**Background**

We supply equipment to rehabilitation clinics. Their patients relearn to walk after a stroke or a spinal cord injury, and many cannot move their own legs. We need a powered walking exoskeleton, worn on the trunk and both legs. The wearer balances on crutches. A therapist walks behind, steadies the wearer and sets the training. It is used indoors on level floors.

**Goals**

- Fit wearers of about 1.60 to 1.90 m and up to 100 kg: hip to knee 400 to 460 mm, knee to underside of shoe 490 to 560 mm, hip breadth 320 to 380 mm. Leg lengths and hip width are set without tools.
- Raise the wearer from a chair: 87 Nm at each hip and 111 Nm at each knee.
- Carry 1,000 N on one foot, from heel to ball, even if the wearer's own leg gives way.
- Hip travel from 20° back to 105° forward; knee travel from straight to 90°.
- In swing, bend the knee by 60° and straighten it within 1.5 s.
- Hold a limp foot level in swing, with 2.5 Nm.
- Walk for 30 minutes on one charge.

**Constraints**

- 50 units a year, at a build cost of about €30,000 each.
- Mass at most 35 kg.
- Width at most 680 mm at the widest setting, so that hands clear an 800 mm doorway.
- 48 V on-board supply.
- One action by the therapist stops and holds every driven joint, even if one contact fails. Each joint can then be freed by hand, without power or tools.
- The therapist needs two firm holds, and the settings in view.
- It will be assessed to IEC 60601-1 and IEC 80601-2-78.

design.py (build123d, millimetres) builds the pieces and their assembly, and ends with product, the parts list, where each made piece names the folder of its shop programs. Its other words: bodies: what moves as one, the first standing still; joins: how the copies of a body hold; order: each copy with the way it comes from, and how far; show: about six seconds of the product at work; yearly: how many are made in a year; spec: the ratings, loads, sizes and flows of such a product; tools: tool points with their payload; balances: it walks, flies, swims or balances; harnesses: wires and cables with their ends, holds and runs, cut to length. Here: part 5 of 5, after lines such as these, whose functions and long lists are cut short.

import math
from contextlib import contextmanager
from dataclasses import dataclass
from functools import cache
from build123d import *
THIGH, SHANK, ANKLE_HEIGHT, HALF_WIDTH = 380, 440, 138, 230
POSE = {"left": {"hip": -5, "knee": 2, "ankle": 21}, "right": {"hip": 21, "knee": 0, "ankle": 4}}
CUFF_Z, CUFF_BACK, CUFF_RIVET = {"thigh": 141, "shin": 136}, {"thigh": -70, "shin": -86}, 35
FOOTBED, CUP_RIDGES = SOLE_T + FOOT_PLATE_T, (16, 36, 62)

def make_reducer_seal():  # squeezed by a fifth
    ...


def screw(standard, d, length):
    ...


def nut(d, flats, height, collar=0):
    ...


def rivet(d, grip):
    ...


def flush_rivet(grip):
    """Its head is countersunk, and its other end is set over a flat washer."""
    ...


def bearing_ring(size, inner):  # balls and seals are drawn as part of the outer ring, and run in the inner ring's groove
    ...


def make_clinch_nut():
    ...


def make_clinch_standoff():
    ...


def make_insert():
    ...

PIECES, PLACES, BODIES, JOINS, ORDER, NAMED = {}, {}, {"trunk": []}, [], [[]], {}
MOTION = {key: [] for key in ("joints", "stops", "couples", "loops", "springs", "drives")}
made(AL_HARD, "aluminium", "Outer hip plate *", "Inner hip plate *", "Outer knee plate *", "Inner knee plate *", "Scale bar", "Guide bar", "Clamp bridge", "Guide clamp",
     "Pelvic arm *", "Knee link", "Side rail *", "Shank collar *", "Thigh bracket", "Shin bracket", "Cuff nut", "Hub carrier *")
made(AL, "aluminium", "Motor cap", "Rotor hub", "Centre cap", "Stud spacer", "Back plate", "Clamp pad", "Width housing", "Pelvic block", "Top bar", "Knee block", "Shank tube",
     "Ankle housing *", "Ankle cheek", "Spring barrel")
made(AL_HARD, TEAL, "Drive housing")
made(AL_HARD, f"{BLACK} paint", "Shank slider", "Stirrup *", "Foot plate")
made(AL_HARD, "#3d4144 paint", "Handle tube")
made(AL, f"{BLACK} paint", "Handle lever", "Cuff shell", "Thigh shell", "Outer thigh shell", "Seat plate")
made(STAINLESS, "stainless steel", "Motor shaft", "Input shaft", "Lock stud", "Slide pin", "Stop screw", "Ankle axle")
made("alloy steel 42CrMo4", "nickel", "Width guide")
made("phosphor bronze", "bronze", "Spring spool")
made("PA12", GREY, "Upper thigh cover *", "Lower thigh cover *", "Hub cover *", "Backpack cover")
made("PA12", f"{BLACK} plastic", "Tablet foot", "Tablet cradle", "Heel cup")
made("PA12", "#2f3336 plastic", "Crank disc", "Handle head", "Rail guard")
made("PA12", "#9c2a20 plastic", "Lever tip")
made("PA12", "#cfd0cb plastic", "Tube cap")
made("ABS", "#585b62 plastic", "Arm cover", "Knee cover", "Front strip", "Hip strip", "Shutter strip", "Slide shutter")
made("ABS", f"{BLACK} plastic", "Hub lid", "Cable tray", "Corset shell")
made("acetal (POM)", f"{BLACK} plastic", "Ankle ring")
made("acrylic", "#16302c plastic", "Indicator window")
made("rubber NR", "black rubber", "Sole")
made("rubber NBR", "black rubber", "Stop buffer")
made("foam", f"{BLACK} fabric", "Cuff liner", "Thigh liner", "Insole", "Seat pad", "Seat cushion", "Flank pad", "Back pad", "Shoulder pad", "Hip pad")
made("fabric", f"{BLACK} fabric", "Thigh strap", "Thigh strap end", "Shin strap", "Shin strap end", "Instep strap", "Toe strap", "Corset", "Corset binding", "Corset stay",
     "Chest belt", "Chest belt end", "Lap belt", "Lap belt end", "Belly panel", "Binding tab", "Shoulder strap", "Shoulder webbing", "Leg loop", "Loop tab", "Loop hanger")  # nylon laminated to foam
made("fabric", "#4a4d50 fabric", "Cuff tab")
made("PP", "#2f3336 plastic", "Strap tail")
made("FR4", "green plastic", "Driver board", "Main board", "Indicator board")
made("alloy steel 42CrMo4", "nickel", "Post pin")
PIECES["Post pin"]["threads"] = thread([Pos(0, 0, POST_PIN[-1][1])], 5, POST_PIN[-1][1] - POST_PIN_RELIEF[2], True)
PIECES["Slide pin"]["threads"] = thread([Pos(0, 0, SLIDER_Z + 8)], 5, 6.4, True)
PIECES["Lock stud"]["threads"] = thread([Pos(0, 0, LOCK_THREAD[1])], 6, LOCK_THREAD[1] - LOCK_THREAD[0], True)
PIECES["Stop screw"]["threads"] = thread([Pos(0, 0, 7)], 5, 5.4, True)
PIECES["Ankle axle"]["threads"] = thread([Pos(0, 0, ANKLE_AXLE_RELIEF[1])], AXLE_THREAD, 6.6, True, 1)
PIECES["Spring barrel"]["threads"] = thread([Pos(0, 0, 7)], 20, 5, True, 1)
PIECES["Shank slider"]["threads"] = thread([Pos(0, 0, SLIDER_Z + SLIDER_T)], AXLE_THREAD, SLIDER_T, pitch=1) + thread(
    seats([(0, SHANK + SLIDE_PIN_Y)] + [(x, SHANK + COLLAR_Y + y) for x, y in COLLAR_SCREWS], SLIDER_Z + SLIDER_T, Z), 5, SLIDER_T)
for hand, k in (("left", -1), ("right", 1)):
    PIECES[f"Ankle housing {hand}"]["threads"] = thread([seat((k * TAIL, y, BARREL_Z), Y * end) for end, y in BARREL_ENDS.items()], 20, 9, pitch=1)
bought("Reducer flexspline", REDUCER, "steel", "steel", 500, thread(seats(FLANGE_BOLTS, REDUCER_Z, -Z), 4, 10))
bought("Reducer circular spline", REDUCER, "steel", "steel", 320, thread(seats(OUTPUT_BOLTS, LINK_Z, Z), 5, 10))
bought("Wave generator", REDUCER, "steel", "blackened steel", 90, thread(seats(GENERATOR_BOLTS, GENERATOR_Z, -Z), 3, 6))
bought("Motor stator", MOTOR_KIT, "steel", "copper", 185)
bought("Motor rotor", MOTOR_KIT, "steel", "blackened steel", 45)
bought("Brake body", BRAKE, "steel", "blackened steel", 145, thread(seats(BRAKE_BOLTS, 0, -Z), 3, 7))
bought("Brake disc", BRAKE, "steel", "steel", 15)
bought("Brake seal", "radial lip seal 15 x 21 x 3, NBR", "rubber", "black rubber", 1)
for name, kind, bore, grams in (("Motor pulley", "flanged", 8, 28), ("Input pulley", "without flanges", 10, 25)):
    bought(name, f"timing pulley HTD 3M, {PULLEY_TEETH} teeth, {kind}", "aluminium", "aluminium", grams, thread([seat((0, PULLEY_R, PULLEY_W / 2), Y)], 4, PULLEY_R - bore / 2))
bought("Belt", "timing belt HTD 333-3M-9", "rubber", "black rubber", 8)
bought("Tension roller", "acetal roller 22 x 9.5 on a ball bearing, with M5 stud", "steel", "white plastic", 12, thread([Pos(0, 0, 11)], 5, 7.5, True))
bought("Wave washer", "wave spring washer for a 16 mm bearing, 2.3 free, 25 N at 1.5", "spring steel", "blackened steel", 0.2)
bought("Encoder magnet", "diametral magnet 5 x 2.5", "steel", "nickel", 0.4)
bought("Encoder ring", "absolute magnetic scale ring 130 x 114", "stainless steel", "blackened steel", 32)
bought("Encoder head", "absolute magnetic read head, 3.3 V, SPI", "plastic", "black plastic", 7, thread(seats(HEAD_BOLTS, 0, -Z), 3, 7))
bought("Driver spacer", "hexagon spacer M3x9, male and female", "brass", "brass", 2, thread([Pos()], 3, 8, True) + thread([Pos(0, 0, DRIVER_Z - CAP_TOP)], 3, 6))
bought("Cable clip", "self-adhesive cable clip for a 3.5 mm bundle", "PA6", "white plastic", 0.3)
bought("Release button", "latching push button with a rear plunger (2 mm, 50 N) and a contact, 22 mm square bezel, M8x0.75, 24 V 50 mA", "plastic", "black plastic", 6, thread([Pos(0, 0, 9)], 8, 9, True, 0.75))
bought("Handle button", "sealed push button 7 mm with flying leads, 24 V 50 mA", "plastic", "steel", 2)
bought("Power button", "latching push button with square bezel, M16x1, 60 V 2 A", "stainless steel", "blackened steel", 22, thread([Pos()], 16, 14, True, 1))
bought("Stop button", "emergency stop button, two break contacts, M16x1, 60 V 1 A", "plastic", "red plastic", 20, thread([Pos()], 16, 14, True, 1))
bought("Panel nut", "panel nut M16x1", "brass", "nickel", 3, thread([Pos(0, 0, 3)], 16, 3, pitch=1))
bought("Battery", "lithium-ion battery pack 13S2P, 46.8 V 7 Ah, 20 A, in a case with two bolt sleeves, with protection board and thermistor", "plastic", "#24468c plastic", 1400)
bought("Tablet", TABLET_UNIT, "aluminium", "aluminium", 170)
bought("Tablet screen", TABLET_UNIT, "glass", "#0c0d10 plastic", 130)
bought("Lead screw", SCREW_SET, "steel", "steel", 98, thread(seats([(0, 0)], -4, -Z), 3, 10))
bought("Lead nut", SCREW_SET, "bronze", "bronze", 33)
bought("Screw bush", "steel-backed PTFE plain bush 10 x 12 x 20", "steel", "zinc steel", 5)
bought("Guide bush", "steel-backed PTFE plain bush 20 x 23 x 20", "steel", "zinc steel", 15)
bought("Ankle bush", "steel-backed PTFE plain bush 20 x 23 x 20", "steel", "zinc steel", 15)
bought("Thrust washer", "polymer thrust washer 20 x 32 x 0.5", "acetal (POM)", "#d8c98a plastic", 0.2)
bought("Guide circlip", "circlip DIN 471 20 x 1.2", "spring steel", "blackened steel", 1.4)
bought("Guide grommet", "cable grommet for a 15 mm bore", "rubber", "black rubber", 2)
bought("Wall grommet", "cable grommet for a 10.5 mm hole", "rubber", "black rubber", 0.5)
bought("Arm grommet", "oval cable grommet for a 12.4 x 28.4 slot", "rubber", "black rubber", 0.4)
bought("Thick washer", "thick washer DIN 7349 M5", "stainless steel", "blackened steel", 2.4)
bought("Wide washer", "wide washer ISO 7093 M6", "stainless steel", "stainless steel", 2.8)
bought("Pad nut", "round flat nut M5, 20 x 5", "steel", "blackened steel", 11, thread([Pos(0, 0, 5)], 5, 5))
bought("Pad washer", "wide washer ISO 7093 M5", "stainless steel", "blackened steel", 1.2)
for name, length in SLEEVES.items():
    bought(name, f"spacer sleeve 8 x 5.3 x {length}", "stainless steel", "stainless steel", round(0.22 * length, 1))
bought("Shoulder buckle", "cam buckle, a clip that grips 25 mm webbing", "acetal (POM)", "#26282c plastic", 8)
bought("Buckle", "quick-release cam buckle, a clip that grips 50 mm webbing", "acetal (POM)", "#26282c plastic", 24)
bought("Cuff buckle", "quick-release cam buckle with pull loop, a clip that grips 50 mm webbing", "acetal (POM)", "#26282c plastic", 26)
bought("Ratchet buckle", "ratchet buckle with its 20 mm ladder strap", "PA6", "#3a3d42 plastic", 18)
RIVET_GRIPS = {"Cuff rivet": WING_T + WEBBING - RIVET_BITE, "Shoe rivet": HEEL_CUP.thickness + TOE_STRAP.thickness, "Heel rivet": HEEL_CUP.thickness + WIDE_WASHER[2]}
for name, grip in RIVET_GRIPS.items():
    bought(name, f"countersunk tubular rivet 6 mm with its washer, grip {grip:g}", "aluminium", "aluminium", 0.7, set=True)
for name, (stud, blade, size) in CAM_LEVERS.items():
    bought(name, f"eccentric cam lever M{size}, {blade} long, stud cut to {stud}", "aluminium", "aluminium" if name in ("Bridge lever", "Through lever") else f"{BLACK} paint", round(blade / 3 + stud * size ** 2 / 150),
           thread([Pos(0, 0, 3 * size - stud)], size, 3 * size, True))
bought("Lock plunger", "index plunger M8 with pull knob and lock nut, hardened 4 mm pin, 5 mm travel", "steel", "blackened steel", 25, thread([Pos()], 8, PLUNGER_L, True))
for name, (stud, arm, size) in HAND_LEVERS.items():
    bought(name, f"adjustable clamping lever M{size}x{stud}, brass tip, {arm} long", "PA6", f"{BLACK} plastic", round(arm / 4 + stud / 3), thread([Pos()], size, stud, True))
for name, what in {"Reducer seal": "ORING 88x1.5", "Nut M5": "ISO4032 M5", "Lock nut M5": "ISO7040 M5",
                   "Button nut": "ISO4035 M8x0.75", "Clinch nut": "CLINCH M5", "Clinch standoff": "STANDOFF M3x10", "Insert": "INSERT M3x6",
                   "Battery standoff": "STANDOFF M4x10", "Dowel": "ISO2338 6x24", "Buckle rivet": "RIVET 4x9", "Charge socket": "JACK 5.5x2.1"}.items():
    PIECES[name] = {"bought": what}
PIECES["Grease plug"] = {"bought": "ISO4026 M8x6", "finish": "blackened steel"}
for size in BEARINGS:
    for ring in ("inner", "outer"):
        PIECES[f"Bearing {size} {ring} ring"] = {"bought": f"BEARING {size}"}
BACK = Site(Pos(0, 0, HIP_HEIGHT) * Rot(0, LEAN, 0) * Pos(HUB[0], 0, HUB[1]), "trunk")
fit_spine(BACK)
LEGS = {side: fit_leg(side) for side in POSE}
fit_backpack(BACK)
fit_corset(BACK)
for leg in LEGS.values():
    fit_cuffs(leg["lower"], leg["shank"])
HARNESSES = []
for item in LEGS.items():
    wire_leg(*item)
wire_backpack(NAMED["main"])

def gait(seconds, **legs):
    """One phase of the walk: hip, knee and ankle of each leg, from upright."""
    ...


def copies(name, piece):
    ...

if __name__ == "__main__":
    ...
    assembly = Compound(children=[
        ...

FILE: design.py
        *copies("Countersunk screw M5x20", screw("ISO10642", 5, 20)),  # Countersunk screw M5x20
        *copies("Reducer seal", make_reducer_seal()),  # Reducer seal
        *copies("Countersunk screw M3x10", screw("ISO10642", 3, 10)),  # Countersunk screw M3x10
        *copies("Nut M5", nut(5, 8, 4.7)),  # Nut M5
        *copies("Bearing 6801 inner ring", bearing_ring("6801", inner=True)),  # Bearing 6801 inner ring
        *copies("Bearing 6801 outer ring", bearing_ring("6801", inner=False)),  # Bearing 6801 outer ring
        *copies("Countersunk screw M4x12", screw("ISO10642", 4, 12)),  # Countersunk screw M4x12
        *copies("Bearing 688 inner ring", bearing_ring("688", inner=True)),  # Bearing 688 inner ring
        *copies("Bearing 688 outer ring", bearing_ring("688", inner=False)),  # Bearing 688 outer ring
        *copies("Set screw M4x10", screw("ISO4026", 4, 10)),  # Set screw M4x10
        *copies("Button screw M3x6", screw("ISO7380", 3, 6)),  # Button screw M3x6
        *copies("Countersunk screw M5x12", screw("ISO10642", 5, 12)),  # Countersunk screw M5x12
        *copies("Bearing 686 inner ring", bearing_ring("686", inner=True)),  # Bearing 686 inner ring
        *copies("Bearing 686 outer ring", bearing_ring("686", inner=False)),  # Bearing 686 outer ring
        *copies("Button nut", nut(8, 13, 4)),  # Button nut
        *copies("Countersunk screw M5x16", screw("ISO10642", 5, 16)),  # Countersunk screw M5x16
        *copies("Countersunk screw M4x10", screw("ISO10642", 4, 10)),  # Countersunk screw M4x10
        *copies("Cap screw M3x16", screw("ISO4762", 3, 16)),  # Cap screw M3x16
        *copies("Countersunk screw M5x25", screw("ISO10642", 5, 25)),  # Countersunk screw M5x25
        *copies("Button screw M5x16", screw("ISO7380", 5, 16)),  # Button screw M5x16
        *copies("Button screw M5x8", screw("ISO7380", 5, 8)),  # Button screw M5x8
        *copies("Buckle rivet", rivet(4, 9)),  # Buckle rivet
        *copies("Shoe rivet", flush_rivet(RIVET_GRIPS["Shoe rivet"])),  # Shoe rivet
        *copies("Heel rivet", flush_rivet(RIVET_GRIPS["Heel rivet"])),  # Heel rivet
        *copies("Button screw M4x12", screw("ISO7380", 4, 12)),  # Button screw M4x12
        *copies("Clinch nut", make_clinch_nut()),  # Clinch nut
        *copies("Clinch standoff", make_clinch_standoff()),  # Clinch standoff
        *copies("Button screw M4x10", screw("ISO7380", 4, 10)),  # Button screw M4x10
        *copies("Insert", make_insert()),  # Insert
        *copies("Tapping screw 2.2x6.5", screw("TAPPING", 2.2, 6.5)),  # Tapping screw 2.2x6.5
        *copies("Cap screw M5x35", screw("ISO4762", 5, 35)),  # Cap screw M5x35
        *copies("Lock nut M5", nut(5, 8, 4.7, 1.5)),  # Lock nut M5
        *copies("Button screw M5x10", screw("ISO7380", 5, 10)),  # Button screw M5x10
        *copies("Button screw M5x12", screw("ISO7380", 5, 12)),  # Button screw M5x12
        *copies("Cuff rivet", flush_rivet(RIVET_GRIPS["Cuff rivet"])),  # Cuff rivet
        *copies("Countersunk screw M3x8", screw("ISO10642", 3, 8)),  # Countersunk screw M3x8
        *copies("Cap screw M5x10", screw("ISO4762", 5, 10)),  # Cap screw M5x10
        *copies("Button screw M3x5", screw("ISO7380", 3, 5)),  # Button screw M3x5
        *copies("Set screw M4x6", screw("ISO4026", 4, 6)),  # Set screw M4x6
        *copies("Button screw M4x16", screw("ISO7380", 4, 16)),  # Button screw M4x16
        *copies("Cap screw M4x40", screw("ISO4762", 4, 40)),  # Cap screw M4x40
        *copies("Button screw M5x20", screw("ISO7380", 5, 20)),  # Button screw M5x20
    ])

product = {
    "name": "Powered walking exoskeleton",
    "yearly": 50,
    "pieces": PIECES,
    "bodies": BODIES,
    "joins": JOINS,
    **MOTION,
    "order": ORDER[0],
    "harnesses": HARNESSES,
    # Each leg swings the thigh, shank and foot of a wearer of 100 kg.
    "tools": [{"on": NAMED[f"{side} {name}"], "at": leg[link].point(0, y, CUFF_Z["thigh" if link == "lower" else "shin"]), "payload_kg": kg} for side, leg in LEGS.items()
              for name, link, y, kg in (("thigh cuff", "lower", -165, 10), ("shin cuff", "shank", -190, 4.6), ("insole", "foot", FOOTBED - ANKLE_HEIGHT, 1.5))],
    "balances": True,  # it walks, but its wearer keeps the balance, on crutches
    "show": [gait(0.8, left=(28, 62, 8), right=(4, 4, 10)), gait(0.7, left=(34, 4, 0), right=(-10, 8, 20)),
             gait(0.8, left=(4, 4, 10), right=(28, 62, 8)), gait(0.7, left=(-10, 8, 20), right=(34, 4, 0)),
             gait(0.6, left=(16, 2, 2), right=(16, 2, 2)), gait(2, left=(100, 92, 8), right=(100, 92, 8)),
             gait(2.4, **{side: pose.values() for side, pose in POSE.items()})],
    "spec": {"grams": 27000, "volts": 48,
             # A wearer of 100 kg rises from a chair, and stands on one foot.
             "loads": [{"joint": f"{side} {joint}", "newton_metres": torque} for side in POSE for joint, torque in (("hip", 87), ("knee", 111))]
             + [{"on": NAMED["right insole"], "newtons": 1000}]},
}
